**Background**

A national postal operator moves parcel carts between sorting lines and loading docks by hand. It is tendering for a low, driverless tugger that runs under a cart, couples to it and tows it on the cart's own wheels, following magnetic tape already on the floor.

**Goals**

- Tow a 500 kg cart in either direction on level floor, with up to 450 N of pull, at 0.7 m/s or more.
- Couple or release unattended within 2 s.
- Turn on the spot, without a cart, inside a 1.9 m circle.
- Work for 6 h at a mean 130 W, from a 24 V supply.
- Stop with a loaded cart within 1 m of detecting a person ahead, in either direction, even if the motor control fails. ISO 3691-4 applies.
- Price: about EUR 20,000 each.

**Constraints**

- The carts stay as they are. Between their wheels 480 mm is free. Under each is a 12 mm catch plate, its underside 260 mm above the floor, with a 36 mm hole and a 36 mm wide lengthwise slot. One lies 268 mm ahead of the cart's middle and 58 mm left of its centreline, the other 268 mm behind and 58 mm right. Carts may stand either way round, so either opening may take the whole pull.
- The tape is 50 mm wide. A drive wheel may meet 5 mm bumps and 10 mm dips.
- Mass at most 140 kg, for the workshop hoists.
- Dry indoor halls, IP20.
- Wheels, bearings and batteries in catalogue sizes, so that spares can be tendered again.
- 120 vehicles a year. The maker is a sheet-metal and machine shop. The price leaves nothing for press tools or moulds, and one fitter must be able to open the vehicle.

## Design

**What 450 N asks of two tyres**

The cart carries its own weight, so I need pull and grip under a roof 260 mm high. At 2% rolling resistance, 500 kg drags about 98 N; the rest of the 450 N starts the cart and covers worn castors.

A steered drive wheel at one end, with fixed wheels at the other, would swing the vehicle about its far end and leave the 1.9 m circle. Two drive wheels at mid-length turn it about its own centre. The farthest point of the bumper is then 846 mm out, a circle of 1.69 m. Four castors carry the ends.

On a 150 mm tyre, 225 N needs 17 N m. A 200 W motor gives 0.64 N m × 30 × 0.9 = 17.3 N m, and at 100 rpm the tyre runs 0.785 m/s. In line with an 80 mm gearbox, the 122 mm of motor, brake and encoder would reach 97 mm past the centreline, into the other drive. Even at 480 mm wide it clashes. I use a bevel-planetary gearbox, and the motor lies lengthwise.

Six wheels on a rigid frame would leave a drive wheel hanging in a dip. Each drive therefore sits on a sprung arm with 6 mm of travel up and 14 mm down. The spring gives 4.5 N/mm × 60 mm = 270 N, which the arm turns into 270 × 265/190 = 377 N at the tyre. The drive's own weight brings that to about 480 N. The spring has nine working coils of 3 mm wire. The hardest bump presses it to 41 mm, where it would be solid at 33, and loads the wire with 8 × 327 × 27/(π × 3³) = 830 MPa; high-tensile spring wire of this size may bear about 1,000.

The pull also tries to swing the arm. With the pivot 36 mm above the floor and 190 mm from the axle, 225 N takes 43 N off the tyre in the worse direction, and the grip needed is 225/437 = 0.51. A pivot at axle height would take 89 N and ask 0.58. I choose a soft 75 Shore A traction tyre and expect about 0.7 on a dry floor.

The 25 mm axle, in 42CrMo4, runs in two 6205 bearings. The outer one sees about 530 N × 72/49 = 0.8 kN, far below its rating. The gearbox only turns the axle, through a short keyed land with 0.1 mm of play.

**Pins that may come up in the wrong place**

Each opening gets a 30 mm hardened pin. Using one alone would put 450 N on a 58 mm offset. That adds 69 N to one wheel and asks a grip of 0.69, which is no margin. With both engaged, side forces of 49 N cancel the offset, so a tow with one pin is not allowed.

A screw actuator pushing a pin up would stall against the catch plate whenever the cart stands a little off. I let two tension springs lift the pin and a crank roller press it down. The motor always completes its half turn, and a blocked pin waits under the plate until the hole arrives. At 20 rpm the half turn takes 1.5 s. A cam on the crank stops the motor at either dead centre, and two more switches report whether the pin itself is fully up or down.

The pull acts at the catch's mid-thickness, 67 mm above the middle of the guide, so the guide bears 30 N m. I give it a plain flanged bearing 64 mm long. If the cart leans on the pin with 450 N while it is drawn down, I estimate 8.2 N m at the crank for a moment, against 8 rated and 12 peak. That goes on the test list.

**A frame as thin as the gap allows**

Side members of 40 mm tube would make the vehicle 70 mm wider than 5 mm plate does: about 495 mm against the 480 allowed. The rails are therefore laser-cut S235 plate, joined by folded 3 mm pans and shelves that also form the battery bays, the bulkheads and the castor seats. A web behind each pin unit leads the pull to the drive's pivot.

The tail is the nose turned half round, so nearly every piece serves both ends. That saves drawings and programs, and it suits a cart standing either way. At 120 a year and with no tooling money, the covers are 2 mm sheet, cut, folded, welded and painted. Only the lamp bezels have shapes that sheet cannot give, and they are sintered from PA12. Hubs, housings and axles are turned. Threads for the covers are cut after the frame is welded, and the deck and noses sit on packing washers chosen to suit each frame.

Two 12 V, 40 Ah gel batteries hold 960 Wh. A lithium set would be some 15 kg lighter, but it costs more, and here weight is useful: the sprung wheels take 960 N of it, and the castors need the remainder. A second gel pair would add 25 kg and break the mass limit.

**Seeing out from under a cart**

A scanner on top would be blind under the cart, and one behind a pane would look through dirt. I hang one upside down in each nose, looking through the open 23 mm gap between bumper and nose, 76.5 mm above the floor. It stands on a lug of the frame, so taking the nose off does not disturb its aim.

On detection the drives brake on a 1.2 s ramp. With 0.18 s of response that takes 0.785 × (0.18 + 0.6) = 0.61 m. The ramp asks 624 kg × 0.654 m/s² = 408 N from the tyres, a grip of 0.46.

The bumper's soft edge stands 21 mm ahead of the nose and switches after 4 mm. It is the last guard at the docking speed of 0.1 m/s. The stop buttons and the edge apply the brakes at once. These can hold 1 N m × 30/0.075 = 400 N per wheel, more than the tyre can grip, so a loaded emergency stop may slide; how far, and whether the cart stays in line, must be measured before release.

**Wires, building and opening it up**

Motors, gearboxes, tyres, castors, batteries, sensors and switchgear are bought. The controls sit on one plate above the drives, which is wired on the bench; the safety controller is too tall for it and stands over one of the rear castors. Each end has a junction box with plug-in sockets. Battery cables and the junction boxes' trunks pass the bulkheads through separate grommets. The motor leads hang in loops that follow the arms; the thickest is 8 mm and bends on 27 mm.

The order is: welded frame, castors and floor units, drive modules, pin units, electrical plate, then junction boxes, guide sensors, bumpers, scanners and batteries. Noses, side panels and deck close it.

Six side screws free the deck, which one fitter lifts by fold-flat rings. That opens the batteries, pin units and controls. A wheel comes off outwards after its cap and one M8 screw.

**Check against the brief**

- Pull and speed: 0.785 m/s against 0.7, met. The rated 453 N at the tyres leaves about 430 N at the pins after the vehicle's own drag, so 450 N is met only for short times, on the drives' peak torque. A lasting 450 N is missed: it needs motors of 474 × 0.075/(2 × 30 × 0.9) = 0.66 N m. I have to ask the operator how long a tow pulls that hard. Grip of 0.51 against an expected 0.7 is to be tested.
- Coupling: 1.5 s at rated motor speed against 2 s, met. Release while the cart leans on a pin is to be tested. The guide sensors must first steer each 30 mm pin along the 50 mm tape to within 3 mm of its opening's centreline; to be tested.
- Turning circle: 1.69 m, met.
- Six hours: 780 of 960 Wh is 81% of nominal, and gel batteries give less than nominal when emptied in 6 h. That is tight; to be tested. If their six-hour capacity is under 780/24 = 32.5 Ah, larger batteries are needed, or the operator must agree to charging within the six hours. Sprung contacts under the tail let the vehicle charge at stations between tows.
- Stopping: 0.61 m by calculation. With a failed motor controller I estimate 0.8 m. Both are to be tested, and conformity with ISO 3691-4 is to be assessed.
- Fit: 426 mm wide and 237 mm high over the breaker button, met. The raised pins reach 284 mm, 12 mm through the catch.
- Floor: 6 mm up and 14 mm down, met for contact. In a 10 mm dip the tyre load falls by 88 N to 392 N, and full pull, there 46 mm below the pivot, takes another 225 × 46/190 = 54 N and asks 225/(392 − 54) = 0.67. That is close to the expected 0.7, so that wheel may slip; the grip is to be tested, and a tread that gives less than 0.67 must be changed. A shorter spring of 6.0 N/mm × 45 mm would lose 117 N in the dip and ask 0.73, and a stiffer preload would take weight off the castors.
- Mass: my starting allowance was 110 kg, and the parts add up to about 124 kg. Under 140 on either figure; to be weighed.
- Environment: dry halls only. IP20 is missed: each bay's floor has an open window 65 mm wide, neither the noses nor the space between the bays has a floor, and the scanners look out through 23 mm gaps. What is live there is at 24 V. The underside cannot be closed round the swinging drives, so the live parts are covered one by one against a finger and a 12.5 mm ball. A guard plate lies 10 mm above the output board and overhangs it by 3 mm. The studs of the contactors and the motor driver have snap-on covers, the limit switches' tabs have sleeves, and plugs close the covers of the battery poles. The charging pads stay bare, but are live only on a station's floor plate. The operator has to say whether this will do in place of a closed shell, which the model doesn't have.
- Spares: the tyre is 150 × 50 on a 105 mm bore, the bearings are 6205, and castors and batteries are stock sizes, met.
- Opening by one fitter: met with hand tools.
- Price: not costed; bought units and shop hours have to be added up against the EUR 20,000 before we tender. Folded sheet, shared ends, gel batteries and the absence of moulds serve it.

design.py (build123d, millimetres) builds the pieces and their assembly, and ends with product, the parts list, where each made piece names the folder of its shop programs. Its other words: bodies: what moves as one, the first standing still; joins: how the copies of a body hold; joints: a tree, each at 0 in the pose drawn; stops: copies that meet at the end of a range; couples: gears, screws, belts and cables; followers: pushed along until they touch; rolls: how it runs on the floor; springs: their two ends; cables: drawn only; order: each copy with the way it comes from, and how far; show: about six seconds of the product at work; along: threaded on before the wire is fixed; carries: the load of its use; yearly: how many are made in a year; spec: the ratings, loads, sizes and flows of such a product; drives: what moves each axis. Part 1 of 4:

FILE: design.py
"""Two-way tunnel tugger: it follows magnetic tape under a cart, raises a pin and tows the cart away.

x runs across the vehicle to its left, y along it with the nose at -y. The origin is on the floor between
the drive wheels. The rear half is the front half turned about z, so sizes are given for the nose and the left side.
"""
import math

from build123d import *


# Covers
HALF_W, DECK_Z, BODY_Y = 210, 236, 622
SKIN = 2
SKIRT_Z, SEAM = 204, 1
DECK_SCREWS = [(-570, 220), (0, 220), (570, 220)]
PIN_AT, PIN_HOLE = (58, -268), 50
RING_AT, RING_OPENING = (132, -326), (84, 46, 12)
BREAKER_AT, BREAKER_HOLE = (158, 16), 13
RIB_L, RIB_DEEP, RIB_Y, RIB_W, POCKET_W = 411, 12, 73, 40, 60  # channels under the deck
RING_HINGE, RING_SCREWS = (6, 4.5), [(-12, 0), (26, 0)]
PANEL_Z, APRON_Z, APRON_Y, ARCH_R = 21, 13, 190, 79
PANEL_SCREWS = [(-572, 187), (-210, 187), (210, 187), (572, 187), (-570, 62), (210, 62)]
VENT_AT, VENT_SLOT, VENT_PITCH, VENT_ROWS, VENT_CORNER = (330, 112), (51, 7), (56, 10.5), 8, 11
LIGHT_AT, LIGHT_SLOT, LIGHT_PITCH = (343, 35), (148, 9), 155
INLET_AT, INLET_HOLE, INLET_WAY = (-125, 180), 22.3, 36  # charging socket in the right side

# Nose. The tail has the same lamps, window and buttons
NOSE_BACK, NOSE_SIDE, NOSE_Y, NOSE_HALF, NOSE_Z, SLOPE = 624, 740, 820, 87, 88, 24
NOSE_SCREWS = [(-640, 121), (-640, 193)]
DISPLAY_Z, DISPLAY_SLOT, WINDOW = 127, (144, 15, 4), (160, 29, 3)
HUMP_HALF, HUMP_START, HUMP_PEAK, HUMP_SKIRT = 70, 28, (-792, 204), 10
# On a cheek: along it from the front corner, and height.
LAMP_WINDOW = [(14, 99), (134, 99), (134, 170), (14, 138)]
BEZEL_SCREWS = [(9, 102), (137, 102), (137, 166), (9, 141)]
LAMP_AT, LAMP_D, LAMP_EARS, LAMP_EAR_T, BEZEL_T, BEZEL_BOSS = (101, 139), 42, 56, 2.5, 4, 8
LAMP_CORNER, BEZEL_RIM = 9, 3.5
GLASS_SEAT, GLASS_T, BEZEL_PLAY = -1.5, 2, 0.3
# On the slope: across, and back from its upper edge.
STOP_AT, RESET_AT, SELECTOR_AT, RADIO_AT = (102, -113), (128, -63), (171, -63), (-127, -94)
SLOPE_SCREWS = [(s * u, v) for u, v in ((194, -35), (84, -35), (84, -160)) for s in (-1, 1)]
SLOPE_SCREWS += [(STOP_AT[0] + u, STOP_AT[1] + v) for u in (-17, 17) for v in (-20, 20)]
BUTTON_HOLE = 22.3  # IEC 60947-5-1
STOP_CLEAR, RADIO_STUD, SELECTOR_RUN = 37, 20, 45
CONTROL_T, SCANNER_BACK, SCANNER_SCREWS = 4, -715, [(-25, 130), (25, 130)]
SCANNER, SCANNER_BODY, SCANNER_PLANE = (80, 80, 95), 45, 67  # its size, and the heights of its body and its scan plane from the base
MAST_X, MAST_Z, MAST_H, MAST_SCREWS, LEVELLING = -39, 128, 28, (-690, -644), 2  # the scanner's lug, and the travel in its bracket's slots

# Bumper
BUMPER_T, BUMPER_Z, BUMPER_TOP, BUMPER_EAR = 4, 19, 65, (712, 85)
BUMPER_BACK, BUMPER_SIDE, BUMPER_Y, BUMPER_HALF = 628, 732, 808, 85
BUMPER_SCREWS = [(-y, z) for y in (650, 690) for z in (40, 63)]
LEDGE_Z, LEDGE_W, LEDGE_EAR, LEDGE_SCREW = 56, 14, 11, (186, -730)
STITCH, STITCH_GAP, STITCH_AT = 25, 2, (-45, 45, 110)  # weld tabs, from the bumper's front corner
SHIM_T, SHIM_EDGE, PACKING = 1, 9, 1.6  # the bumper slides on with this room beside and under it
EDGE_T, EDGE_LEAD, SLEEVE_D = 33, (100, 36), 8  # soft safety edge, and its lead's place and hole on the cheek
SCAN_Z = (BUMPER_TOP + NOSE_Z) / 2  # the scanner looks through the open gap between bumper and nose, 100 degrees to either side

# Frame
RAIL_T, PLATE_T, THICK, COVER_PLAY = 5, 3, 8, 1
RAIL_FACE = HALF_W - SKIN - COVER_PLAY  # deck and noses bear on washers, which are chosen to suit the welded frame and stuck on its rails
RAIL_X = RAIL_FACE - RAIL_T
RAIL_Z, RAIL_TOP, HORN_Z, HORN_Y = 46, 230, 26, 726
FRAME_TOP = DECK_Z - SKIN
BAY_IN, BAY_OUT, FLOOR_Z, FLOOR_HALF = 220, 466, 24, 195
FLOOR_TOP = FLOOR_Z + PLATE_T
END_Y, SHELF_Z, LAP_Z = 620, 100, 124
HORN_STEP, NOSE_TAB, NOSE_TAB_Z, PIN_WAY_D = (510, 530), 30, 206, 30
SHACKLE_AT, SHACKLE_D, RIB_PLAY = (492, 212), 16, 2  # the vehicle is slung by these four holes, with its deck off
# Windows for air and hands, by two opposite corners
WINDOW_R = 12
RAIL_WINDOWS = [(-442, 74, -342, 172), (245, 74, 442, 172), (-598, 122, -488, 172), (488, 122, 598, 172), (-198, 76, -112, 136)]
SERVICE_WINDOW = (112, 76, 198, 136)  # to the spring seat and the brake's hand release
INNER_WINDOW, FLOOR_WINDOWS = (-170, 58, -10, 160), [(-165, -410, -50, -275), (115, -435, 180, -250)]
OUTER_WINDOW, END_WINDOWS = (-180, 134, -40, 208), [(-180, 128, -112, 208), (40, 128, 180, 208)]
SHELF_TOP = SHELF_Z + PLATE_T
BEAM_Y, BEAM_EDGES, BEAM_Z = 75, (59, 99), 142
WEB_HORN = (20, 226)  # depth and top of the horn behind the pin unit's wall
CASTOR_AT, CASTOR_HOLES, CASTOR_D, CASTOR_TRAIL = (130, -540), (51.5, 61.5), 75, 30
FAN_AT, FAN_PITCH, FAN_BORE = (-288, 112), 71.5, 76.4
LIGHT_LUGS, LIGHT_LUG_Z = 170, 54
GROMMET, WIDE_GROMMET, SMALL_GROMMET = (80, 36), (110, 50), 20
POWER_WAY, SIGNAL_WAY, CHARGE_WAY, SHELF_WAY = (-70, 204), (150, 176), (-12, 180), (0, -490)
BAY_WAY, NOSE_WAY = (36, 192), (-36, 192)
STRAP_AT, SOUNDER_AT, SOUNDER_SCREWS = (-60, 62), (-55, -494), [(-26, 0), (26, 0)]
STRAP_TAIL, STRAP_BEND = 25, 15  # the antistatic strap trails so far under the bay

# Drive. Places along the axle are measured from the vehicle's middle.
WHEEL_D, WHEEL_W, WHEEL_FACE, RIM_D = 150, 50, 213, 115
AXLE_Z = WHEEL_D / 2
HUB_BACK, HUB_FRONT, HUB_SEAT = 176, 206, 200
BAND_BORE, BAND_FIT, BAND_STOP, DISH_D = 105, 0.18, (109, 3), 95  # press-on tyre 150 x 50 - 105, and the hub's shoulder behind it
HUB_HOLES, HUB_HOLE_D, HUB_PCD = 5, 17, 72
CAP_D, CAP_H, TYRE_R = 50, 5, 3
CAP_SEAT, CAP_BORE, CAP_FIT, CAP_SPIGOT, CAP_ROOF, CAP_REBATE = 42, 38, 0.08, 5, 2, (45, 1.5)
BUMP, DROOP = 6, 14  # wheel travel
# The pivot lies low and far from the axle, so that a tyre's pull changes its load by less than a fifth of that pull.
PIVOT_Y, PIVOT_Z, PIVOT_D, PIVOT_PLAY = -190, 36, 20, 0.04
LUG_NOSE, LUG_FOOT, LUG_SHORT, LUG_WINDOW = 18, 8, 5, (22, 66, 54)
ARM_NOSE, PERCH_SLOT, PERCH_POCKET = 23, (19, 10), (31, 2)
ARM_X, ARM_R, PILOT_D, DRIVE_BOLTS = 104, 52, 60, 60
FACING, FACED = 0.5, 52  # both sides of the arm are faced so deep, and so far from the axle
GEARBOX_FACE, FLANGE_FACE = ARM_X + FACING, ARM_X + THICK - FACING
TUBE_X, TUBE_L, TUBE_D, BUSH_D, BUSH_FLANGE = 62, 86, 35, 26, 3
END_PLAY, BUSH_FIT = 0.5, 0.04  # at each welded lug; s7 bush in an H7 bore
LUG_X = [TUBE_X - BUSH_FLANGE - END_PLAY - THICK, TUBE_X + TUBE_L + BUSH_FLANGE + END_PLAY]
CLIP_GROOVE = (19, 1.3, 3)  # DIN 471: diameter, width, and shaft left beyond it
PIVOT_END = END_PLAY + CLIP_GROOVE[1] + CLIP_GROOVE[2]
PIVOT_L = LUG_X[1] + THICK - LUG_X[0] + 2 * PIVOT_END
BEARING = (25, 52, 15)  # 6205
HOUSING_L, HOUSING_D, FLANGE_D, FLANGE_T, SPIGOT, SHOULDER_D = 64, 66, 100, 10, 3, 46
HOUSING_X = FLANGE_FACE - SPIGOT
AXLE_END, STUB_D, COLLAR_D, END_TAP = 199, 20, 31, 20
STUB_PLAY, STUB_LAND, NECK_D = 0.1, 48, 18  # d9 on a short land, so that the gearbox only drives the axle and doesn't guide it
HOUSING_SEAT, SPIGOT_D = BEARING[1] + 0.02, PILOT_D - 0.03  # H7 for the standing outer rings, g7 in the arm
BEARING_FLOAT = 0.3  # the shoulder is so much shorter than the spacer: the end screw can't preload the balls
SPACER_D, WASHER_D, WASHER_BORE, WASHER_T = 32, 36, 8.5, 4
HUB_KEY, STUB_KEY = (8, 7, 20, 4, 187), (6, 6, 32, 3.5, 76)  # DIN 6885 A: width, height, length, depth in the shaft, place
GEARBOX, RATIO, MOTOR_AT, MOTOR_L, BRAKE_L, ENCODER_L, MOTOR_BOLTS = 80, 30, 82, 75, 29, 18, 49.5
MOTOR_X, FLOAT = GEARBOX_FACE - GEARBOX / 2, 0.6  # the gearbox's hollow shaft floats between collar and washer
AXLE_X, COLLAR_L = GEARBOX_FACE - GEARBOX - 1 - FLOAT, HOUSING_X - GEARBOX_FACE - FLOAT
SPRING_X, SPRING_D, SPRING_WIRE, SPRING_COILS, SPRING_FREE = 135, 30, 3, 9, 114
PERCH_Z, PERCH_W, PERCH_L, SEAT_Z, SEAT_D, SEAT_T, SEAT_NOSE = 64, 38, 46, 124, 34, 6, (23, 5)
BUFFER_D, BUFFER_H = 20, 15

# Tow pin, about the pin's axis
PIN_D, PIN_TOP, STROKE, PIN_CHAMFER = 30, 234, 50, 3
OVERRUN, SLIDER_SLOT, FOOT_SLOT = 2, 8.5, 9  # the slots run on past the roller's reach at both ends
CUSHION, PIN_BUFFER = 6, (45, 32)  # the roller rises so far clear of the block, which its buffer stops
BRACKET_T, BRACKET_HALF, BRACKET_BACK, BRACKET_TOP, BRACKET_FOOT, BRACKET_EAR = 5, 42, -59, 182, -120, 228
WALL_Y = -BAY_IN - PLATE_T - PIN_AT[1]
FOOT_SCREWS, WALL_BOLTS = [(-31, -108), (31, -108)], [(-26, 212), (26, 212)]
GUIDE_D, GUIDE_PCD, GUIDE_FLANGE = 45, 60, 10  # flanged plain linear bearing 30 x 45 x 64
BLOCK_Z, BLOCK_T, BLOCK_HALF, BLOCK_BACK, BLOCK_FRONT, BLOCK_NOSE = 40, 20, 60, -38, 20, 27
SLIDER_X, SLIDER_Z, SLIDER_L = 43, BLOCK_Z + BLOCK_T / 2, 25
PIN_FOOT, PIN_TAP, KEY_WAY_D = 8, 21, 16  # the pin stands on the floor of the block's socket and is screwed from below
THROW, ROLLER_D = (STROKE + CUSHION) / 2, 19
CRANK_Z = BLOCK_Z + BLOCK_T + ROLLER_D / 2 + THROW
CRANK_T, CRANK_HUB, CRANK_BOSS, CRANK_BORE, CRANK_PLAY = 10, 10, (10, 6), 10, 0.02
CRANK_TIP, CRANK_FLANK = 8, 15  # radius, and the angle at which the flank leaves the flat
CRANK_Y, CAM_R = BRACKET_BACK + BRACKET_T + 1, THROW + CRANK_TIP
CRANK_KEY = (3, 1.4)  # DIN 6885: width, and depth in the crank
WORM_BOLTS, WORM_PILOT = 42, 20
SWITCH_X, SWITCH_ROLLER, SWITCH_HOLES, SWITCH_PRESS, SETTING_HOLE = 64, 13.1, [(-11.1, 5.15), (11.1, -5.15)], 6.3, 5  # V3 switch
# The cam holds its switch's roller 19.5 from the datum hole, 1.2 past the operating position of 20.7 +-1.2; the plate's slots set each switch so.
CAM_SWITCH, CAM_PRESS = (-13.5, CRANK_Z + CAM_R + 14.33), 6.6
CAM_PLATE, CAM_PLATE_SCREW, CAM_SETTING, CAM_RELIEF = (-41, 137, 41, 166), (34, 157), 1.5, 7
LIFT_X, LIFT_Y, ANCHOR_Z, ANCHOR_PITCH = 53, 30, 220, 8
LIFT_D, LIFT_WIRE, LIFT_COILS, LIFT_FREE = 17, 1.4, 26, 63
LIFT_L = ANCHOR_Z - SLIDER_Z - 7

# Supply and controls
BATTERY, BATTERY_AT, POLES = (165, 197, 170), (-109, -343), [(64, -80), (64, 80)]
TIE_Y, TIE_L, CLAMP_W, CLAMP_H, TRAY_LIP, TRAY_TABS = 108, 190, 36, 15, 14, (22, 72)
BATTERY_Z = FLOOR_TOP + SKIN
SENSOR_BACK, SENSOR_Z, SENSOR_HOLES, HANGER_SCREWS = -685, 30, [(-75, 49), (75, 49)], [(-25, -594), (25, -594)]
BOX_AT, BOX, BOX_SCREWS = (0, -555), (168, 68, 28), [(-60, -41), (60, 41)]
UNDER_AT, UNDER_SCREWS, UNDER_DROP = (0, -502), [(-36, -14), (36, 14)], 40
# The sprung charging pads ride up 4 mm on a floor plate 16 high, which passes under the bumpers and 6 mm under their case.
PAD_Z, PAD_STROKE, COLLECTOR_Z, PADS = 12, 8, 22, [(-16, 0), (16, 0)]
PLATE, PLATE_WAIST, PLATE_Z = (372, 396), (316, 104), BEAM_Z + THICK
PLATE_TOP = PLATE_Z + PLATE_T
PLATE_SCREWS = [(x, y) for x in (-80, 80) for y in (-BEAM_Y, BEAM_Y)]
DIN_AT, DIN_L, DIN_SCREWS, END_CLAMP = (35, 150), 300, (-135, 135), 8
# The safety controller is too deep for the electrical plate, and has a rail of its own on the rear castor shelf.
SAFETY_AT, SAFETY_L, SAFETY_SCREWS = (138, -540), 106, (-46.5, 46.5)
SAFETY_W, MODULE_W, SAFETY_LONG, SAFETY_DEEP = 45, 22.5, 101, 120
DRIVER_AT, DRIVER_SCREWS = (-92, 0), [(x, y) for x in (-32, 32) for y in (-53, 53)]
CONTACTORS, CONTACTOR_SCREWS = [(-130, -140), (-90, -140)], [(0, -31), (0, 31)]
BOARD_AT, BOARD, BOARD_T, BOARD_POST = (50, -150), (130, 90), 1.6, 12
GUARD_GAP, GUARD_LIP = 10, 3  # leads pass between the board and its guard, but no finger
BOARD_HOLES = [(x, y) for x in (-60, 60) for y in (-40, 40)]
MOTOR_LEADS = [(8, 4, 28), (4, 3, 19), (4, -3, 13), (5, -10, 7)]  # phases, Hall sensors, brake, encoder: diameter, and place in the plate's grommet
BREAKER_POSTS, BREAKER_LIFT, BREAKER_H = [(-10, -34), (-10, 34)], 20, 44
BREAKER_PROUD, BREAKER_STROKE = 1, 3  # a finger follows the button 2 mm into the deck

LEAD_IN, CHAMFER, EDGE_BREAK = 0.5, 1, 0.3  # at seats, at shafts' ends and on plain rings
CLINCH = {4: (5.4, 7.9, 2), 6: (8.7, 11, 4)}  # hole, body, height
POST_D = 4.2
CLEAR = {3: 3.4, 4: 4.5, 5: 5.5, 6: 6.6, 8: 9}  # ISO 273, medium
COARSE = {4: 4.8, 5: 5.8, 6: 7}  # ISO 273, coarse: for what is screwed to the welded frame
LOW, HIGH = (Align.CENTER, Align.CENTER, Align.MIN), (Align.CENTER, Align.CENTER, Align.MAX)
SIN, COS = math.sin(math.radians(SLOPE)), math.cos(math.radians(SLOPE))
SLOPE_PLANE = Plane((0, -NOSE_BACK, DECK_Z), (1, 0, 0), (0, -SIN, COS))
CHEEK = Vector(HALF_W - NOSE_HALF, NOSE_Y - NOSE_SIDE)
CHEEK_PLANE = Plane((NOSE_HALF, -NOSE_Y, 0), CHEEK, (CHEEK.Y, -CHEEK.X, 0))
AXLE_PLANE = Plane((0, 0, AXLE_Z), (0, 1, 0), (1, 0, 0))
ARM_UP, ARM_DOWN = (round(math.degrees(math.asin(travel / -PIVOT_Y)), 1) for travel in (BUMP, DROOP))


def slope_z(y):
    return DECK_Z - (abs(y) - NOSE_BACK) * SIN / COS


def arm_z(y, z, angle):
    """The height of the arm's point that comes to (y, z) when the arm has swung up by angle."""
    a = math.radians(angle)
    return PIVOT_Z + (z - PIVOT_Z) * math.cos(a) - (y - PIVOT_Y) * math.sin(a)


ARM_TOP = arm_z(BEAM_Y + BUFFER_D / 2, BEAM_Z - BUFFER_H, ARM_UP)
DROOP_NUT_Z = PIVOT_Z + (PERCH_Z - PIVOT_Z) / math.cos(math.radians(ARM_DOWN)) - (BEAM_Y + 4 - PIVOT_Y) * math.tan(math.radians(ARM_DOWN))


def outline(*corners, r=0):
    """A polygon with its corners rounded by r, or by a radius of their own: (x, y, radius)."""
    with BuildSketch() as sketch:
        Polygon(*[c[:2] for c in corners], align=None)
        for x, y, *own in corners:
            if radius := own[0] if own else r:
                fillet(sketch.vertices().sort_by_distance((x, y, 0))[0], radius)
    return sketch.sketch


def box_outline(x0, y0, x1, y1, r=0):
    return outline((x0, y0), (x1, y0), (x1, y1), (x0, y1), r=r)


def mirrored(*half):
    """The corners of a symmetric outline, from those of its right half."""
    return [*half, *[(-x, *rest) for x, *rest in reversed(half)]]


def beside(line, by):
    """The corners of the line that runs to the left of this one."""
    points = [Vector(p) for p in line]
    lefts = [Vector(a.Y - b.Y, b.X - a.X).normalized() for a, b in zip(points, points[1:])]
    moved = [p + (a + b) * (by / (1 + a.dot(b))) for p, a, b in zip(points, [lefts[0], *lefts], [*lefts, lefts[-1]])]
    return [(p.X, p.Y) for p in moved]


def bent(line, t, r=None):
    """The section of sheet that lies to the left of a line; bends have an inside radius of one thickness."""
    r, points = r or t, [Vector(p) for p in line]
    left = [(b - a).cross(c - b).Z > 0 for a, b, c in zip(points, points[1:], points[2:])]
    near = [(*p, radius) for p, radius in zip(line, [0, *[r + t if turn else r for turn in left], 0])]
    far = [(*p, radius) for p, radius in zip(beside(line, t), [0, *[r if turn else r + t for turn in left], 0])]
    return outline(*near, *reversed(far))


def turned(*corners):
    """Half a section in (radius, z), to be revolved about z."""
    return Plane.XZ * outline(*corners)


def around(centre, offsets):
    return [(centre[0] + x, centre[1] + y) for x, y in offsets]


def grid(x, y):
    return [(i * x / 2, j * y / 2) for i in (-1, 1) for j in (-1, 1)]


def holes(plane, points, d, depth, both=False):
    """Round holes from a plane, along its normal."""
    with BuildSketch() as circles:
        with Locations(*points):
            Circle(d / 2)
    extrude(plane * circles.sketch, amount=depth, both=both, mode=Mode.SUBTRACT)


def facing(at, way):
    """A place whose z axis points this way."""
    return Plane(at, (0, 1, 0) if way[0] else (1, 0, 0), way).location


# ---------------------------------------------------------------- Covers

def make_deck():
    with BuildPart() as deck:
        extrude(Plane.XZ * bent([(HALF_W, SKIRT_Z), (HALF_W, DECK_Z), (-HALF_W, DECK_Z), (-HALF_W, SKIRT_Z)], SKIN), amount=BODY_Y, both=True)
        with BuildSketch(Plane.XY.offset(DECK_Z)):
            with Locations(*grid(2 * RING_AT[0], 2 * RING_AT[1])):
                RectangleRounded(*RING_OPENING)
            with Locations(PIN_AT, (-PIN_AT[0], -PIN_AT[1])):
                Circle(PIN_HOLE / 2)
            with Locations(BREAKER_AT):
                Circle(BREAKER_HOLE / 2)
        extrude(amount=-SKIN, mode=Mode.SUBTRACT)
        holes(Plane.YZ, DECK_SCREWS, COARSE[4], HALF_W, both=True)
    return deck.part


def rib(width):
    """A channel that is stitched under the deck and rests in notches of the rails."""
    with BuildPart() as channel:
        half = width / 2
        extrude(Plane.YZ * bent([(-half, RIB_DEEP), (-half, 0), (half, 0), (half, RIB_DEEP)], SKIN), amount=RIB_L / 2, both=True)
    return channel.part


def make_deck_rib():
    return rib(RIB_W)


def make_ring_pocket():
    """The rib that carries two rings. They are handles, and lift the deck alone."""
    with BuildPart() as pocket:
        add(rib(POCKET_W))
        holes(Plane.XY, mirrored(*around((RING_AT[0], 0), RING_SCREWS)), CLEAR[4], SKIN)
    return pocket.part


def make_side_panel():
    top, (slot_l, slot_h) = SKIRT_Z - SEAM, VENT_SLOT
    with BuildPart() as panel:
        extrude(outline(*mirrored((APRON_Y, APRON_Z, 2), (APRON_Y, PANEL_Z, 2), (BODY_Y, PANEL_Z, 12), (BODY_Y, top, 1))), amount=SKIN)
        with BuildSketch():  # wheel arch; it clears the tyre with the buffer squeezed
            with Locations((0, AXLE_Z + (BUMP - DROOP) / 2)):
                SlotCenterToCenter(BUMP + DROOP, 2 * ARCH_R, rotation=90)
        extrude(amount=SKIN, mode=Mode.SUBTRACT)
        with BuildSketch():  # vents; the corner slots are shorter
            for side in (-1, 1):
                for row in range(VENT_ROWS):
                    for column in (-1, 0, 1):
                        less = VENT_CORNER if column and row in (0, VENT_ROWS - 1) else 0
                        with Locations((side * VENT_AT[0] + column * (VENT_PITCH[0] - less / 2), VENT_AT[1] + (row - (VENT_ROWS - 1) / 2) * VENT_PITCH[1])):
                            RectangleRounded(slot_l - less, slot_h, 2)
        extrude(amount=SKIN, mode=Mode.SUBTRACT)
        with BuildSketch():  # light slots
            with Locations(LIGHT_AT, (-LIGHT_AT[0], LIGHT_AT[1])):
                with GridLocations(LIGHT_PITCH, 0, 2, 1):
                    RectangleRounded(*LIGHT_SLOT, 2)
        extrude(amount=SKIN, mode=Mode.SUBTRACT)
        holes(Plane.XY, PANEL_SCREWS, COARSE[5], SKIN)
    return panel.part


def make_service_panel():
    # The right side, open at the charging socket
    with BuildPart() as panel:
        add(make_side_panel())
        holes(Plane.XY, [INLET_AT], INLET_WAY, SKIN)
    return panel.part


NOSE_LINE = [(-HALF_W, -NOSE_BACK), (-HALF_W, -NOSE_SIDE), (-NOSE_HALF, -NOSE_Y), (NOSE_HALF, -NOSE_Y), (HALF_W, -NOSE_SIDE), (HALF_W, -NOSE_BACK)]
BROW_Z = slope_z(NOSE_Y - SKIN)


def make_nose_band():
    """Front, cheeks and sides of the nose, folded from one strip."""
    front_bend = math.atan2(CHEEK.Y, CHEEK.X)
    first, last = 2 * SKIN * math.tan(front_bend / 2), 2 * SKIN * math.tan(math.pi / 4 - front_bend / 2)  # what the bends take of the flats
    corner_z = slope_z(NOSE_SIDE - last)
    with BuildPart() as band:
        extrude(Plane.XY.offset(NOSE_Z) * bent(NOSE_LINE, SKIN), amount=corner_z - NOSE_Z)
        extrude(Plane.YZ.offset(HALF_W) * outline((last - NOSE_SIDE, corner_z), (-NOSE_BACK, corner_z), (-NOSE_BACK, DECK_Z)), amount=-SKIN)
        extrude(CHEEK_PLANE * outline((-10, BROW_Z), (first, BROW_Z), (CHEEK.length - last, corner_z), (-10, corner_z)), amount=10, both=True, mode=Mode.SUBTRACT)
        with Locations((0, -NOSE_Y, BROW_Z)):
            Box(2 * NOSE_HALF - 10, 10, DECK_Z, align=LOW, mode=Mode.SUBTRACT)
        extrude(CHEEK_PLANE * outline(*LAMP_WINDOW, r=LAMP_CORNER), amount=-SKIN, mode=Mode.SUBTRACT)
        holes(CHEEK_PLANE, BEZEL_SCREWS, 4, -SKIN)
        holes(Plane.YZ.offset(HALF_W), NOSE_SCREWS, COARSE[5], -SKIN)
        split(bisect_by=Plane.YZ)
        mirror(about=Plane.YZ)
        with BuildSketch(Plane.XZ.offset(NOSE_Y)):
            with Locations((0, DISPLAY_Z)):
                RectangleRounded(*DISPLAY_SLOT)
        extrude(amount=-SKIN, mode=Mode.SUBTRACT)
    return band.part


def make_nose_top():
    """The sloping plate inside the band, open under the hump."""
    front, corner, back = [(x, (y + NOSE_BACK) / COS) for x, y in beside(NOSE_LINE, SKIN)[3:]]
    with BuildPart() as top:
        extrude(outline(*mirrored((HUMP_HALF, -HUMP_START), (HUMP_HALF, front[1]), (*front, 3), (*corner, 3), back)), amount=-SKIN)
        holes(Plane.XY, SLOPE_SCREWS, CLEAR[4], -SKIN)
        holes(Plane.XY, [RESET_AT, SELECTOR_AT], BUTTON_HOLE, -SKIN)
        holes(Plane.XY, [STOP_AT], STOP_CLEAR, -SKIN)
        holes(Plane.XY, [RADIO_AT], RADIO_STUD + 0.5, -SKIN)
    return top.part


HUMP_LINE = [(-NOSE_BACK - HUMP_START * COS, DECK_Z - HUMP_START * SIN), HUMP_PEAK, (SKIN - NOSE_Y, BROW_Z)]


def make_nose_hump():
    """The hood over the scanner: its front and both sides are folded down."""
    back, peak, foot = (Vector(p) for p in HUMP_LINE)
    along, down = (peak - back).normalized(), (foot - peak).normalized()
    under, inward = Vector(-along.Y, along.X), Vector(-down.Y, down.X)
    taken = 2 * SKIN * math.tan(math.radians(along.get_angle(down)) / 2)
    roof, flat = (peak - back).length - taken, HUMP_HALF - 2 * SKIN
    across = Plane((0, back.X, back.Y), (1, 0, 0), (0, along.X, along.Y))
    shoulder = peak + down * (2 * SKIN / down.dot(under))
    side = [back + under * 2 * SKIN, shoulder, foot, foot + inward * SKIN, back + under * HUMP_SKIRT]
    front = [peak + down * taken, foot, foot + inward * SKIN, peak + down * taken + inward * SKIN]
    with BuildPart() as hump:
        extrude(Plane.YZ * bent(HUMP_LINE, SKIN), amount=flat, both=True)
        extrude(Plane.YZ * outline(*[(p.X, p.Y) for p in front]), amount=HUMP_HALF - SKIN - 0.2, both=True)
        extrude(across * bent([(HUMP_HALF, -3 * SKIN), (HUMP_HALF, 0), (-HUMP_HALF, 0), (-HUMP_HALF, -3 * SKIN)], SKIN), amount=roof)
        for x in (-HUMP_HALF, HUMP_HALF - SKIN):
            extrude(Plane.YZ.offset(x) * outline(*[(p.X, p.Y) for p in side]), amount=SKIN)
    return hump.part


def make_control_plate():
    """Screwed under the slope: it stiffens it and carries the stop button."""
    slot, arm, wing = HUMP_HALF + 4, HUMP_HALF + 24, STOP_AT[0] + 26
    back, bar, end = -5, -44, -168
    right = [(slot, 6 - HUMP_START), (slot, end), (arm, end), (arm, STOP_AT[1] - 29), (wing, STOP_AT[1] - 29), (wing, STOP_AT[1] + 28), (arm, STOP_AT[1] + 28)]
    rest = [(arm, bar), (RAIL_X - 1, bar), (RAIL_X - 1, back), (1 - RAIL_X, back), (1 - RAIL_X, bar), (-arm, bar), (-arm, end), (-slot, end),
        (-slot, 6 - HUMP_START)]
    with BuildPart() as plate:
        extrude(Plane.XY.offset(-SKIN) * outline(*right, *rest, r=3), amount=-CONTROL_T)
        holes(Plane.XY, SLOPE_SCREWS, 4, -SKIN - CONTROL_T)
        holes(Plane.XY, [STOP_AT], BUTTON_HOLE, -SKIN - CONTROL_T)
    return plate.part


LAMP_SCREWS = around(LAMP_AT, [(-LAMP_EARS / 2, 0), (LAMP_EARS / 2, 0)])


def make_left_bezel():
    """Lies behind the cheek; its rim stands through the window."""
    back, rim, face = -SKIN - BEZEL_T, 1.2, GLASS_SEAT
    with BuildPart() as bezel:
        with BuildSketch(Plane.XY.offset(-SKIN)):
            add(outline(*BEZEL_SCREWS))
            offset(amount=5.5)
        extrude(amount=-BEZEL_T)
        with BuildSketch(Plane.XY.offset(-SKIN)):
            with Locations(*BEZEL_SCREWS, *LAMP_SCREWS):
                Circle(4.5)
        extrude(amount=-BEZEL_BOSS)
        with BuildSketch(Plane.XY.offset(-SKIN)):
            add(outline(*LAMP_WINDOW, r=LAMP_CORNER))
            offset(amount=-BEZEL_PLAY)
        extrude(amount=SKIN + rim)
        with BuildSketch(Plane.XY.offset(face)) as field:
            add(outline(*LAMP_WINDOW, r=LAMP_CORNER))
            offset(amount=-BEZEL_RIM)
        extrude(amount=rim - face, mode=Mode.SUBTRACT)
        with BuildSketch(Plane.XY.offset(face)):
            add(field.sketch_local)
            with Locations(LAMP_AT):
                Circle(LAMP_D / 2, mode=Mode.INTERSECT)
        extrude(amount=back - face, mode=Mode.SUBTRACT)
        holes(Plane.XY.offset(-SKIN), BEZEL_SCREWS, 2.8, -BEZEL_BOSS)
        holes(Plane.XY.offset(-SKIN - BEZEL_BOSS), LAMP_SCREWS, 2.8, 7.5)
    return bezel.part


def make_right_bezel():
    with BuildPart() as bezel:
        add(mirror(make_left_bezel(), about=Plane.YZ, mode=Mode.PRIVATE))
    return bezel.part


def make_lamp_glass():
    """Bonded inside the bezel's rim; turned over, it fits the other side."""
    with BuildPart() as glass:
        with BuildSketch():
            add(outline(*LAMP_WINDOW, r=LAMP_CORNER))
            offset(amount=-BEZEL_RIM - BEZEL_PLAY)
        extrude(amount=GLASS_T)
    return glass.part


def make_scanner_window():
    """The scanner's status display shows through it; the beam passes 36 below it, through no pane."""
    with BuildPart() as window:
        with BuildSketch():
            RectangleRounded(WINDOW[0], WINDOW[1], 3)
        extrude(amount=WINDOW[2])
    return window.part


BUMPER_X = RAIL_FACE + SHIM_T + BUMPER_T
BUMPER_LINE = [(-BUMPER_X, -BUMPER_BACK), (-BUMPER_X, -BUMPER_SIDE), (-BUMPER_HALF, -BUMPER_Y), (BUMPER_HALF, -BUMPER_Y), (BUMPER_X, -BUMPER_SIDE),
    (BUMPER_X, -BUMPER_BACK)]

BUMPER_CHEEK = Vector(BUMPER_X - BUMPER_HALF, BUMPER_Y - BUMPER_SIDE)
BUMPER_PLANE = Plane((BUMPER_HALF, -BUMPER_Y, 0), BUMPER_CHEEK, (BUMPER_CHEEK.Y, -BUMPER_CHEEK.X, 0))


def make_bumper():
    ear_y, ear_z = BUMPER_EAR
    with BuildPart() as bumper:
        extrude(Plane.XY.offset(BUMPER_Z) * bent(BUMPER_LINE, BUMPER_T), amount=BUMPER_TOP - BUMPER_Z)
        for side in (-1, 1):
            ear = outline((-ear_y - 12, BUMPER_TOP), (-BUMPER_BACK, BUMPER_TOP), (-BUMPER_BACK, ear_z, 3), (-ear_y, ear_z, 10))
            extrude(Plane.YZ.offset(side * BUMPER_X) * ear, amount=-side * BUMPER_T)
            with Locations(*[facing((side * BUMPER_X, y, z), (side, 0, 0)) for y, z in BUMPER_SCREWS]):
                CounterSinkHole(CLEAR[5] / 2, 11.2 / 2, BUMPER_T, 90)
        holes(BUMPER_PLANE, [EDGE_LEAD], SLEEVE_D, -BUMPER_T)
    return bumper.part


def make_bumper_ledge():
    """Stiffens the bumper from inside, and is welded to it at its tabs."""
    (x, y), slant = LEDGE_SCREW, BUMPER_CHEEK.Y / BUMPER_CHEEK.X
    front, inner = (beside(BUMPER_LINE, BUMPER_T + by)[3] for by in (STITCH_GAP, LEDGE_W))
    end, neck = RAIL_X - 1, x - LEDGE_EAR
    ear = [(end, front[1] + (end - front[0]) * slant, 2), (end, y + LEDGE_EAR, 5), (neck, y + LEDGE_EAR, 8), (neck, inner[1] + (neck - inner[0]) * slant, 6)]
    with BuildPart() as ledge:
        extrude(outline(*mirrored((*front, 6), *ear, (*inner, 10))), amount=BUMPER_T)
        for along in STITCH_AT:
            face = BUMPER_PLANE if along > 0 else Plane((BUMPER_HALF, -BUMPER_Y, 0), (1, 0, 0), (0, -1, 0))
            tab = box_outline(along - STITCH / 2, 0, along + STITCH / 2, BUMPER_T)
            extrude(face.offset(-BUMPER_T) * tab, amount=-2 * STITCH_GAP)
        holes(Plane.XY, [LEDGE_SCREW], COARSE[6], BUMPER_T)
        split(bisect_by=Plane.YZ)
        mirror(about=Plane.YZ)
    return ledge.part


def make_bumper_shim():
    # Slid in between ear and rail; 0.5, 1 or 1.5 thick, as the welded frame asks
    (y0, z0), (y1, z1) = min(BUMPER_SCREWS), max(BUMPER_SCREWS)
    with BuildPart() as shim:
        extrude(box_outline(y0 - SHIM_EDGE, z0 - SHIM_EDGE, y1 + SHIM_EDGE, z1 + SHIM_EDGE, 3), amount=SHIM_T)
        holes(Plane.XY, BUMPER_SCREWS, COARSE[6], SHIM_T)
    return shim.part


def make_contact_strip():
    """It stands 21 ahead of the nose: it switches after 4 mm, and gives 17 more before an upright meets steel."""
    front = beside(BUMPER_LINE, -EDGE_T)[3]
    corner = (BUMPER_X, -BUMPER_SIDE - EDGE_T * BUMPER_CHEEK.length / BUMPER_CHEEK.X)
    half = [(*front, 12), (*corner, 4), (BUMPER_X, -BUMPER_SIDE, 0.5), (BUMPER_HALF, -BUMPER_Y, 2 * BUMPER_T)]
    with BuildPart() as strip:
        extrude(Plane.XY.offset(BUMPER_Z + 1) * outline(*mirrored(*half)), amount=BUMPER_TOP - BUMPER_Z - 2)
    return strip.part


# ---------------------------------------------------------------- Frame

LIGHT_SCREWS = [(side * LIGHT_AT[0] + y, LIGHT_LUG_Z) for side in (-1, 1) for y in (-LIGHT_LUGS / 2, LIGHT_LUGS / 2)]
FAN_SCREWS = around(FAN_AT, grid(FAN_PITCH, FAN_PITCH))
CASTORS = [(side * CASTOR_AT[0], CASTOR_AT[1]) for side in (1, -1)]
CASTOR_BOLTS = [p for at in CASTORS for p in around(at, grid(*CASTOR_HOLES))]
ON_SHELF, UNDER_SHELF = around(BOX_AT, BOX_SCREWS) + around(SOUNDER_AT, SOUNDER_SCREWS), around(UNDER_AT, UNDER_SCREWS) + HANGER_SCREWS
SAFETY_NUTS = [(SAFETY_AT[0] + x, SAFETY_AT[1]) for x in SAFETY_SCREWS]
FLOOR_NUTS = around(PIN_AT, FOOT_SCREWS) + around(BATTERY_AT, [(0, -TIE_Y), (0, TIE_Y)])


def cable_way(at, size=GROMMET, rotation=0):
    with BuildSketch() as way:
        with Locations(at):
            SlotOverall(*size, rotation=rotation)
    return way.sketch


def make_rail():
    """Its horns carry the bumpers, and the tabs above them the noses."""
    tab, ear = NOSE_BACK + NOSE_TAB, BUMPER_EAR[1] - 7
    horn = [(HORN_STEP[0], RAIL_Z, 10), (HORN_STEP[1], HORN_Z, 10), (HORN_Y, HORN_Z, 3), (HORN_Y, LEDGE_Z, 2), (BUMPER_EAR[0] - 4, ear, 8)]
    half = [*horn, (tab, ear, 5), (tab, NOSE_TAB_Z, 5), (END_Y, NOSE_TAB_Z, 3), (END_Y, RAIL_TOP, 2)]
    with BuildPart() as rail:
        extrude(outline(*mirrored(*half)), amount=RAIL_T)
        with BuildSketch():
            with Locations((0, (AXLE_Z + BUMP) / 2)):  # wheel arch
                SlotCenterToCenter(AXLE_Z + BUMP, 2 * ARCH_R + 2, rotation=90)
            with Locations((PIVOT_Y, PIVOT_Z)):  # way in for the pivot pin
                Circle(PIN_WAY_D / 2)
            with Locations(FAN_AT):
                Circle(FAN_BORE / 2)
            for window in (*RAIL_WINDOWS, SERVICE_WINDOW):
                add(box_outline(*window, WINDOW_R))
            for y, width in ((RIB_Y, RIB_W), (RING_AT[1], POCKET_W)):  # seats of the deck's ribs
                with Locations(*mirrored((y, FRAME_TOP))):
                    RectangleRounded(width + 2 * RIB_PLAY, 2 * RIB_DEEP, 2)
        extrude(amount=RAIL_T, mode=Mode.SUBTRACT)
        holes(Plane.XY, mirrored(SHACKLE_AT), SHACKLE_D, RAIL_T)
        holes(Plane.XY, [INLET_AT], INLET_HOLE, RAIL_T)
        holes(Plane.XY, PANEL_SCREWS + mirrored(*NOSE_SCREWS, *BUMPER_SCREWS), 5, RAIL_T)
        holes(Plane.XY, DECK_SCREWS + LIGHT_SCREWS + FAN_SCREWS, 4, RAIL_T)
    return rail.part


def make_bay_pan():
    """The floor and bulkhead of a bay for a battery and a pin unit; its low outer wall laps the castor shelf."""
    inner, outer = Plane.XZ.offset(BAY_IN), Plane.XZ.offset(BAY_OUT - PLATE_T)
    with BuildPart() as pan:
        section = bent([(-BAY_OUT, LAP_Z), (-BAY_OUT, FLOOR_Z), (-BAY_IN, FLOOR_Z), (-BAY_IN, FRAME_TOP)], PLATE_T)
        extrude(Plane.YZ * section, amount=RAIL_X, both=True)
        for side in (-1, 1):  # room for the light strips
            notch = outline((side * FLOOR_HALF, 0), (side * HALF_W, 0), (side * HALF_W, RAIL_Z), (side * FLOOR_HALF, RAIL_Z, 2))
            extrude(Plane.XZ * notch, amount=BAY_OUT, mode=Mode.SUBTRACT)
        for way in (cable_way(POWER_WAY), cable_way(SIGNAL_WAY), box_outline(*INNER_WINDOW, WINDOW_R)):
            extrude(inner * way, amount=PLATE_T, mode=Mode.SUBTRACT)
        for window in FLOOR_WINDOWS:
            extrude(Plane.XY.offset(FLOOR_Z) * box_outline(*window, WINDOW_R), amount=PLATE_T, mode=Mode.SUBTRACT)
        holes(Plane.XY.offset(FLOOR_Z), [PIN_AT], KEY_WAY_D, PLATE_T)
        holes(inner, around((PIN_AT[0], 0), WALL_BOLTS), CLEAR[8], PLATE_T)
        holes(inner, [CHARGE_WAY], SMALL_GROMMET, PLATE_T)
        holes(outer, [STRAP_AT], CLINCH[4][0], PLATE_T)
        holes(Plane.XY.offset(FLOOR_Z), FLOOR_NUTS, CLINCH[6][0], PLATE_T)
    return pan.part


def make_castor_shelf():
    """Both its walls carry the deck."""
    top = Plane.XY.offset(SHELF_Z)
    with BuildPart() as shelf:
        section = bent([(-END_Y, FRAME_TOP), (-END_Y, SHELF_Z), (-BAY_OUT, SHELF_Z), (-BAY_OUT, FRAME_TOP)], PLATE_T)
        extrude(Plane.YZ * section, amount=RAIL_X, both=True)
        for y, centre, windows in ((END_Y, NOSE_WAY, END_WINDOWS), (BAY_OUT + PLATE_T, BAY_WAY, [OUTER_WINDOW])):
            for way in (cable_way(centre, WIDE_GROMMET), *[box_outline(*window, WINDOW_R) for window in windows]):
                extrude(Plane.XZ.offset(y) * way, amount=-PLATE_T, mode=Mode.SUBTRACT)
        extrude(Plane.XZ.offset(BAY_OUT) * cable_way(SIGNAL_WAY), amount=PLATE_T, mode=Mode.SUBTRACT)
        holes(top, CASTOR_BOLTS, CLEAR[8], PLATE_T)
        holes(top, [SHELF_WAY], SMALL_GROMMET, PLATE_T)
        holes(top, ON_SHELF + UNDER_SHELF + SAFETY_NUTS, CLINCH[4][0], PLATE_T)
    return shelf.part


BUFFER_X = ARM_X + THICK / 2


def make_spring_beam():
    with BuildPart() as beam:
        extrude(box_outline(-RAIL_X, BEAM_EDGES[0] - BEAM_Y, RAIL_X, BEAM_EDGES[1] - BEAM_Y), amount=THICK)
        holes(Plane.XY, [(SPRING_X, 0)], CLEAR[8], THICK)
        holes(Plane.XY, [(BUFFER_X, 0)], 6, THICK)
        holes(Plane.XY, [(x, 0) for x, y in PLATE_SCREWS if y > 0], 5, THICK)
    return beam.part


def make_pivot_lug():
    """About the pivot. It spans from the bulkhead to the spring beam."""
    wall, foot, top, tip = -BAY_IN - PIVOT_Y, FLOOR_Z + LUG_FOOT - PIVOT_Z, BEAM_Z - PIVOT_Z, -BEAM_EDGES[0] - PIVOT_Y - LUG_SHORT
    with BuildPart() as lug:
        extrude(outline((wall, foot), (4 - LUG_NOSE, -LUG_NOSE, 15), (LUG_NOSE - 6, -LUG_NOSE, 18), (tip, top), (wall, top)), amount=THICK)
        holes(Plane.XY, [(0, 0)], PIVOT_D, THICK)
        holes(Plane.XY, [LUG_WINDOW[:2]], LUG_WINDOW[2], THICK)
    return lug.part


def make_tow_web():
    """The inner pivot lug: its horn backs the bulkhead, and leads the tow pin's load to the drive."""
    wall, top, (depth, peak) = -BAY_IN - PIVOT_Y, BEAM_Z - PIVOT_Z, WEB_HORN
    with BuildPart() as web:
        add(make_pivot_lug())
        extrude(outline((wall, top - 5), (wall + 2 * depth, top - 5), (wall + 2 * depth, top), (wall + depth, top, 8), (wall + depth, peak - PIVOT_Z, 8),
            (wall, peak - PIVOT_Z)), amount=THICK)
    return web.part


def make_bumper_lug():
    """About the ledge's screw; its slanted edge follows the bumper's cheek."""
    reach, tip = RAIL_X - LEDGE_SCREW[0], -HORN_Y - LEDGE_SCREW[1]
    with BuildPart() as lug:
        extrude(outline((reach, tip), (reach, 24), (-10, 10, 5), (-10, -9, 5), (3, -9, 4)), amount=RAIL_T)
        holes(Plane.XY, [(0, 0)], 6, RAIL_T)
    return lug.part


def make_scanner_lug():
    """Stands out from the end wall, so that the scanner keeps its aim when the nose comes off."""
    with BuildPart() as lug:
        tip, half = MAST_SCREWS[0] - 12, MAST_H / 2
        extrude(outline((-END_Y, -half), (-END_Y, half), (tip, half, 5), (tip, -half, 5)), amount=RAIL_T)
        holes(Plane.XY, [(y, 0) for y in MAST_SCREWS], 5, RAIL_T)
    return lug.part


# ---------------------------------------------------------------- Drive module

def arm_blank():
    """About the axle. Its tail carries the spring perch and meets the buffer."""
    pivot, tail, low = (PIVOT_Y, PIVOT_Z - AXLE_Z), BEAM_Y + PERCH_W / 2 + 2, PERCH_Z - AXLE_Z - 10
    nose, high = PIVOT_Y - ARM_NOSE, ARM_TOP - AXLE_Z
    lower = [(nose, pivot[1] + ARM_NOSE, 25), (nose, pivot[1] - ARM_NOSE, 22), (PIVOT_Y + ARM_NOSE, pivot[1] - ARM_NOSE, 40), (-2 * ARM_R, -ARM_R, 40),
        (ARM_R - 10, -ARM_R, 30), (tail, low, 8)]
    upper = [(tail, high, 5), (ARM_R, high, 10), (ARM_R - 15, ARM_R, 15), (15 - ARM_R, ARM_R, 30)]
    with BuildPart() as blank:
        extrude(outline(*lower, *upper), amount=THICK)
        holes(Plane.XY, [(0, 0)], PILOT_D, THICK)
        holes(Plane.XY, [pivot], TUBE_D + 0.3, THICK)
        holes(Plane.XY, grid(DRIVE_BOLTS, DRIVE_BOLTS), CLEAR[8], THICK)
    return blank.part


def make_arm_plate():
    with BuildPart() as arm:
        add(arm_blank())
        for z in (0, THICK - FACING):  # seats of gearbox and bearing housing
            extrude(Plane.XY.offset(z) * box_outline(-FACED, -2 * ARM_R, FACED, 2 * ARM_R), amount=FACING, mode=Mode.SUBTRACT)
        chamfer(rims(arm, PILOT_D), EDGE_BREAK)
    return arm.part


def make_pivot_tube():
    with BuildPart() as tube:
        Cylinder(TUBE_D / 2, TUBE_L, align=LOW)
        Hole(BUSH_D / 2)
        chamfer(tube.edges().filter_by(GeomType.CIRCLE), LEAD_IN)
    return tube.part


def make_spring_perch():
    with BuildPart() as perch:
        root, half = ARM_X + THICK - SPRING_X, PERCH_W / 2
        with BuildSketch():
            add(outline((root, -half), (root + PERCH_L, -half, 8), (root + PERCH_L, half, 8), (root, half)))
            SlotOverall(*PERCH_SLOT, rotation=90, mode=Mode.SUBTRACT)
        extrude(amount=THICK)
        holes(Plane.XY.offset(THICK), [(0, 0)], PERCH_POCKET[0], -PERCH_POCKET[1])  # seats the spring
    return perch.part


def make_pivot_pin():
    groove, width, land = CLIP_GROOVE
    with BuildPart() as pin:
        Cylinder((PIVOT_D - PIVOT_PLAY) / 2, PIVOT_L, align=LOW)
        chamfer(pin.edges().filter_by(GeomType.CIRCLE), CHAMFER)
        for z in (land, PIVOT_L - land - width):
            revolve(Plane.XZ * box_outline(groove / 2, z, PIVOT_D, z + width), Axis.Z, mode=Mode.SUBTRACT)
    return pin.part


def rims(part, d):
    return part.edges().filter_by(GeomType.CIRCLE).filter_by(lambda edge: abs(2 * edge.radius - d) < 0.005).sort_by(Axis.Z)


def make_bearing_housing():
    """Two 6205 bearings; the shoulder between them takes the thrust of either."""
    with BuildPart() as housing:
        Cylinder(SPIGOT_D / 2, SPIGOT, align=LOW)
        with Locations((0, 0, SPIGOT)):
            Cylinder(FLANGE_D / 2, FLANGE_T, align=LOW)
            Cylinder(HOUSING_D / 2, HOUSING_L - SPIGOT, align=LOW)
        Hole(SHOULDER_D / 2)
        holes(Plane.XY, [(0, 0)], HOUSING_SEAT, BEARING[2])
        holes(Plane.XY.offset(HOUSING_L), [(0, 0)], HOUSING_SEAT, -BEARING[2] - BEARING_FLOAT)
        chamfer([rims(housing, SPIGOT_D)[0], rims(housing, HOUSING_SEAT)[0], rims(housing, HOUSING_SEAT)[-1]], LEAD_IN)
        chamfer(rims(housing, HOUSING_D)[-1], CHAMFER)
        holes(Plane.XY.offset(SPIGOT), grid(DRIVE_BOLTS, DRIVE_BOLTS), CLEAR[8], FLANGE_T)
    return housing.part


AXLE_L, COLLAR_Z, SLIP = AXLE_END - AXLE_X, HOUSING_X - AXLE_X, 0.02
JOURNAL_D = BEARING[0] + 0.01  # k6


def make_axle():
    """Its two bearings locate it; the keyed stub has end float in the gearbox."""
    with BuildPart() as axle:
        Cylinder(NECK_D / 2, COLLAR_Z, align=LOW)
        with Locations((0, 0, COLLAR_Z)):
            Cylinder((STUB_D - STUB_PLAY) / 2, COLLAR_L + STUB_LAND, align=HIGH)
            Cylinder(COLLAR_D / 2, COLLAR_L, align=HIGH)
            Cylinder(JOURNAL_D / 2, HOUSING_L, align=LOW)
            Cylinder((BEARING[0] - SLIP) / 2, AXLE_L - COLLAR_Z, align=LOW)
        chamfer(axle.edges().group_by(Axis.Z)[0] + axle.edges().group_by(Axis.Z)[-1], CHAMFER)
        chamfer(rims(axle, STUB_D - STUB_PLAY)[0], LEAD_IN)
        holes(Plane.XY, [(0, 0)], 8, END_TAP)
        holes(Plane.XY.offset(AXLE_L), [(0, 0)], 8, -END_TAP)
        for d, (width, _, length, depth, x) in ((BEARING[0], HUB_KEY), (STUB_D, STUB_KEY)):
            with BuildSketch(Plane.YZ.offset(d / 2 - depth)):
                with Locations((0, x - AXLE_X)):
                    SlotOverall(length, width, rotation=90)
            extrude(amount=depth, mode=Mode.SUBTRACT)
    return axle.part


SLEEVE_BORE = BEARING[0] + 0.2
INNER_SPACER_L, HUB_SPACER_L = HOUSING_L - 2 * BEARING[2], HUB_BACK - HOUSING_X - HOUSING_L


def ring(outer, inner, length, edges=0):
    with BuildPart() as part:
        Cylinder(outer / 2, length, align=LOW)
        Hole(inner / 2)
        if edges:
            chamfer(part.edges().filter_by(GeomType.CIRCLE), edges)
    return part.part


def make_bearing_spacer():
    return ring(SPACER_D, SLEEVE_BORE, INNER_SPACER_L, EDGE_BREAK)


def make_hub_spacer():
    return ring(SPACER_D, SLEEVE_BORE, HUB_SPACER_L, EDGE_BREAK)


def make_end_washer():
    return ring(WASHER_D, WASHER_BORE, WASHER_T, EDGE_BREAK)


WHEEL_BACK = WHEEL_FACE - WHEEL_W

HUB_BORE, HUB_KEYWAY = BEARING[0], BEARING[0] / 2 + 3.3
HUB_HOLES_AT = [(HUB_PCD / 2 * math.sin(a), HUB_PCD / 2 * math.cos(a)) for a in (2 * math.pi * k / HUB_HOLES for k in range(HUB_HOLES))]


def make_wheel_hub():
    """The tyre's band is pressed on from the front, up to the shoulder."""
    back, seat, front = (x - WHEEL_BACK for x in (HUB_BACK, HUB_SEAT, HUB_FRONT))
    rim, dish, bore, cap, lip, behind = (BAND_BORE + BAND_FIT) / 2, DISH_D / 2, HUB_BORE / 2, CAP_SEAT / 2, BAND_STOP[0] / 2, -BAND_STOP[1]
    with BuildPart() as hub:
        revolve(turned((dish, behind), (lip, behind), (lip, 0), (rim, 0), (rim, front), (cap, front), (cap, seat), (bore, seat), (bore, back), (dish, back)), Axis.Z)
        chamfer([rims(hub, CAP_SEAT)[-1], rims(hub, HUB_BORE)[0]], LEAD_IN)
        chamfer([rims(hub, DISH_D)[0], rims(hub, 2 * rim)[-1]], CHAMFER)
        holes(Plane.XY, HUB_HOLES_AT, HUB_HOLE_D, WHEEL_W)
        extrude(box_outline(0, -HUB_KEY[0] / 2, HUB_KEYWAY, HUB_KEY[0] / 2), amount=WHEEL_W, mode=Mode.SUBTRACT)
    return hub.part


def make_tyre():
    """The polyurethane tread, which its maker casts and bonds on the band."""
    with BuildPart() as tyre:
        Cylinder(WHEEL_D / 2, WHEEL_W, align=LOW)
        fillet(rims(tyre, WHEEL_D), TYRE_R)
        Hole(RIM_D / 2)
    return tyre.part


def make_tyre_band():
    with BuildPart() as band:
        Cylinder(RIM_D / 2, WHEEL_W, align=LOW)
        Hole(BAND_BORE / 2)
        chamfer(rims(band, BAND_BORE), CHAMFER)
    return band.part


def make_hub_cap():
    """A lever gets into the rebate under its rim."""
    with BuildPart() as cap:
        Cylinder(CAP_REBATE[0] / 2, CAP_H, align=LOW)
        with Locations((0, 0, CAP_REBATE[1])):
            Cylinder(CAP_D / 2, CAP_H - CAP_REBATE[1], align=LOW)
        Cylinder((CAP_SEAT + CAP_FIT) / 2, CAP_SPIGOT, align=HIGH)
        chamfer(cap.edges().group_by(Axis.Z)[-1], CHAMFER)
        chamfer(cap.edges().group_by(Axis.Z)[0], LEAD_IN)
        holes(Plane.XY.offset(-CAP_SPIGOT), [(0, 0)], CAP_BORE, CAP_SPIGOT + CAP_H - CAP_ROOF)
    return cap.part


def make_spring_seat():
    """A knurled nut that sets the wheel's load."""
    with BuildPart() as seat:
        Cylinder(SEAT_D / 2, SEAT_T, align=LOW)
        Cylinder(SEAT_NOSE[0] / 2, SEAT_NOSE[1], align=HIGH)
        chamfer(seat.edges().group_by(Axis.Z)[0], CHAMFER)
        Hole(8 / 2)
    return seat.part


SPRING_Z = PERCH_Z + THICK - PERCH_POCKET[1]
SPRING_L = SEAT_Z - SPRING_Z


def make_wheel_spring():
    return ring(SPRING_D, SPRING_D - 2 * SPRING_WIRE, SPRING_L)


# ---------------------------------------------------------------- Tow pin unit

GUIDE_SCREWS = grid(GUIDE_PCD / math.sqrt(2), GUIDE_PCD / math.sqrt(2))
BACK_PLANE = Plane.XZ.offset(-BRACKET_BACK)
SWITCHES = [Plane((side * SWITCH_X, BRACKET_BACK, SLIDER_Z + STROKE / 2 + side * (STROKE / 2 - SWITCH_ROLLER)), (0, 0, side), (0, -1, 0)) for side in (-1, 1)]
# Each switch swings on one screw, and is set 1 mm either way in the other screw's wide hole.
SWITCH_PIVOTS, SWITCH_SETTERS = ([(p.X, p.Z) for p in (plane.from_local_coords(hole) for plane in SWITCHES)] for hole in SWITCH_HOLES)
CAM_FACE = BRACKET_BACK + BRACKET_T + PLATE_T
CAM_PLANE = Plane((CAM_SWITCH[0], CAM_FACE, CAM_SWITCH[1]), (1, 0, 0), (0, 1, 0))
CAM_SCREWS = [(p.X, p.Z) for p in map(CAM_PLANE.from_local_coords, SWITCH_HOLES)]
WORM_SCREWS = grid(WORM_BOLTS, WORM_BOLTS)


def make_pin_bracket():
    """Foot, back, top and wall flange in one."""
    t, wing, ear, hem = BRACKET_T, SWITCH_X + 13, LIFT_X + 9, BLOCK_Z - OVERRUN
    line = [(WALL_Y - t, BRACKET_EAR), (WALL_Y - t, BRACKET_TOP), (BRACKET_BACK, BRACKET_TOP), (BRACKET_BACK, FLOOR_TOP + t), (BRACKET_FOOT, FLOOR_TOP + t)]
    with BuildPart() as bracket:
        extrude(Plane.YZ * bent(line, t), amount=BRACKET_HALF, both=True)
        extrude(BACK_PLANE * outline(*mirrored((BRACKET_HALF, hem), (wing, hem, 5), (wing, 112, 5), (BRACKET_HALF, 150))), amount=-t)
        extrude(Plane.XZ.offset(-WALL_Y) * outline(*mirrored((BRACKET_HALF, 196), (ear, 196, 4), (ear, BRACKET_EAR, 4))), amount=t)
        with BuildSketch(BACK_PLANE):
            with Locations(*mirrored((SLIDER_X, SLIDER_Z + THROW))):
                SlotOverall(2 * (THROW + OVERRUN) + 8.1, SLIDER_SLOT, rotation=90)
        extrude(amount=-t, mode=Mode.SUBTRACT)
        holes(BACK_PLANE, [(0, CRANK_Z)], WORM_PILOT + 0.3, -t)
        holes(BACK_PLANE, SWITCH_PIVOTS, 3, -t)
        holes(BACK_PLANE, mirrored(CAM_PLATE_SCREW), 4, -t)
        holes(BACK_PLANE, CAM_SCREWS, CAM_RELIEF, -t)  # room for the tips of the cam switch's screws
        holes(BACK_PLANE, SWITCH_SETTERS, SETTING_HOLE, -t)
        with Locations(*[facing((x, BRACKET_BACK + t, CRANK_Z + z), (0, 1, 0)) for x, z in WORM_SCREWS]):
            CounterSinkHole(CLEAR[5] / 2, 11.2 / 2, t, 90)
        holes(Plane.XY.offset(BRACKET_TOP), [(0, 0)], GUIDE_D + 0.3, -t)
        holes(Plane.XY.offset(BRACKET_TOP), GUIDE_SCREWS, CLEAR[6], -t)
        with BuildSketch(Plane.XY.offset(FLOOR_TOP)):  # slots take up the bends' tolerance
            with Locations(*FOOT_SCREWS):
                SlotOverall(FOOT_SLOT, CLEAR[6], rotation=90)
        extrude(amount=t, mode=Mode.SUBTRACT)
        holes(Plane.XZ.offset(-WALL_Y), WALL_BOLTS, CLEAR[8], t)
        holes(Plane.XZ.offset(-WALL_Y), [(side * LIFT_X, ANCHOR_Z - k * ANCHOR_PITCH) for side in (-1, 1) for k in range(3)], 4, t)
    return bracket.part


def make_cam_plate():
    """Carries the cam switch, and sets it up or down."""
    with BuildPart() as plate:
        with BuildSketch():
            add(box_outline(*CAM_PLATE, 3))
            with Locations(*mirrored(CAM_PLATE_SCREW)):
                SlotCenterToCenter(2 * CAM_SETTING, CLEAR[4], rotation=90, mode=Mode.SUBTRACT)
        extrude(amount=PLATE_T)
        holes(Plane.XY, CAM_SCREWS, 3, PLATE_T)
    return plate.part


PIN_BUFFER_L = BRACKET_TOP - BRACKET_T - GUIDE_FLANGE - STROKE - BLOCK_Z - BLOCK_T


def make_pin_buffer():
    """Polyurethane of 90 Shore A, 410 N/mm. It is bonded to the block, and meets the guide's flange: a pin that snaps up
    through its whole stroke brings 2.3 J, and squeezes it 3.3 mm with 1.4 kN, short of the roller and of the slots' ends."""
    return ring(*PIN_BUFFER, PIN_BUFFER_L)


PIN_L, BLOCK_BORE, SLIDER_TAP, POST_TAP = PIN_TOP - BLOCK_Z - PIN_FOOT, PIN_D + 0.2, 15, 13
BLOCK_OUTLINE = mirrored((BLOCK_HALF, BLOCK_BACK, 3), (BLOCK_HALF, BLOCK_FRONT, 3), (30, BLOCK_FRONT, 12), (18, BLOCK_NOSE, 12))


def make_tow_pin():
    with BuildPart() as pin:
        Cylinder(PIN_D / 2, PIN_L, align=LOW)
        chamfer(pin.edges().group_by(Axis.Z)[-1], PIN_CHAMFER)
        chamfer(pin.edges().group_by(Axis.Z)[0], CHAMFER)
        holes(Plane.XY, [(0, 0)], 8, PIN_TAP)
    return pin.part
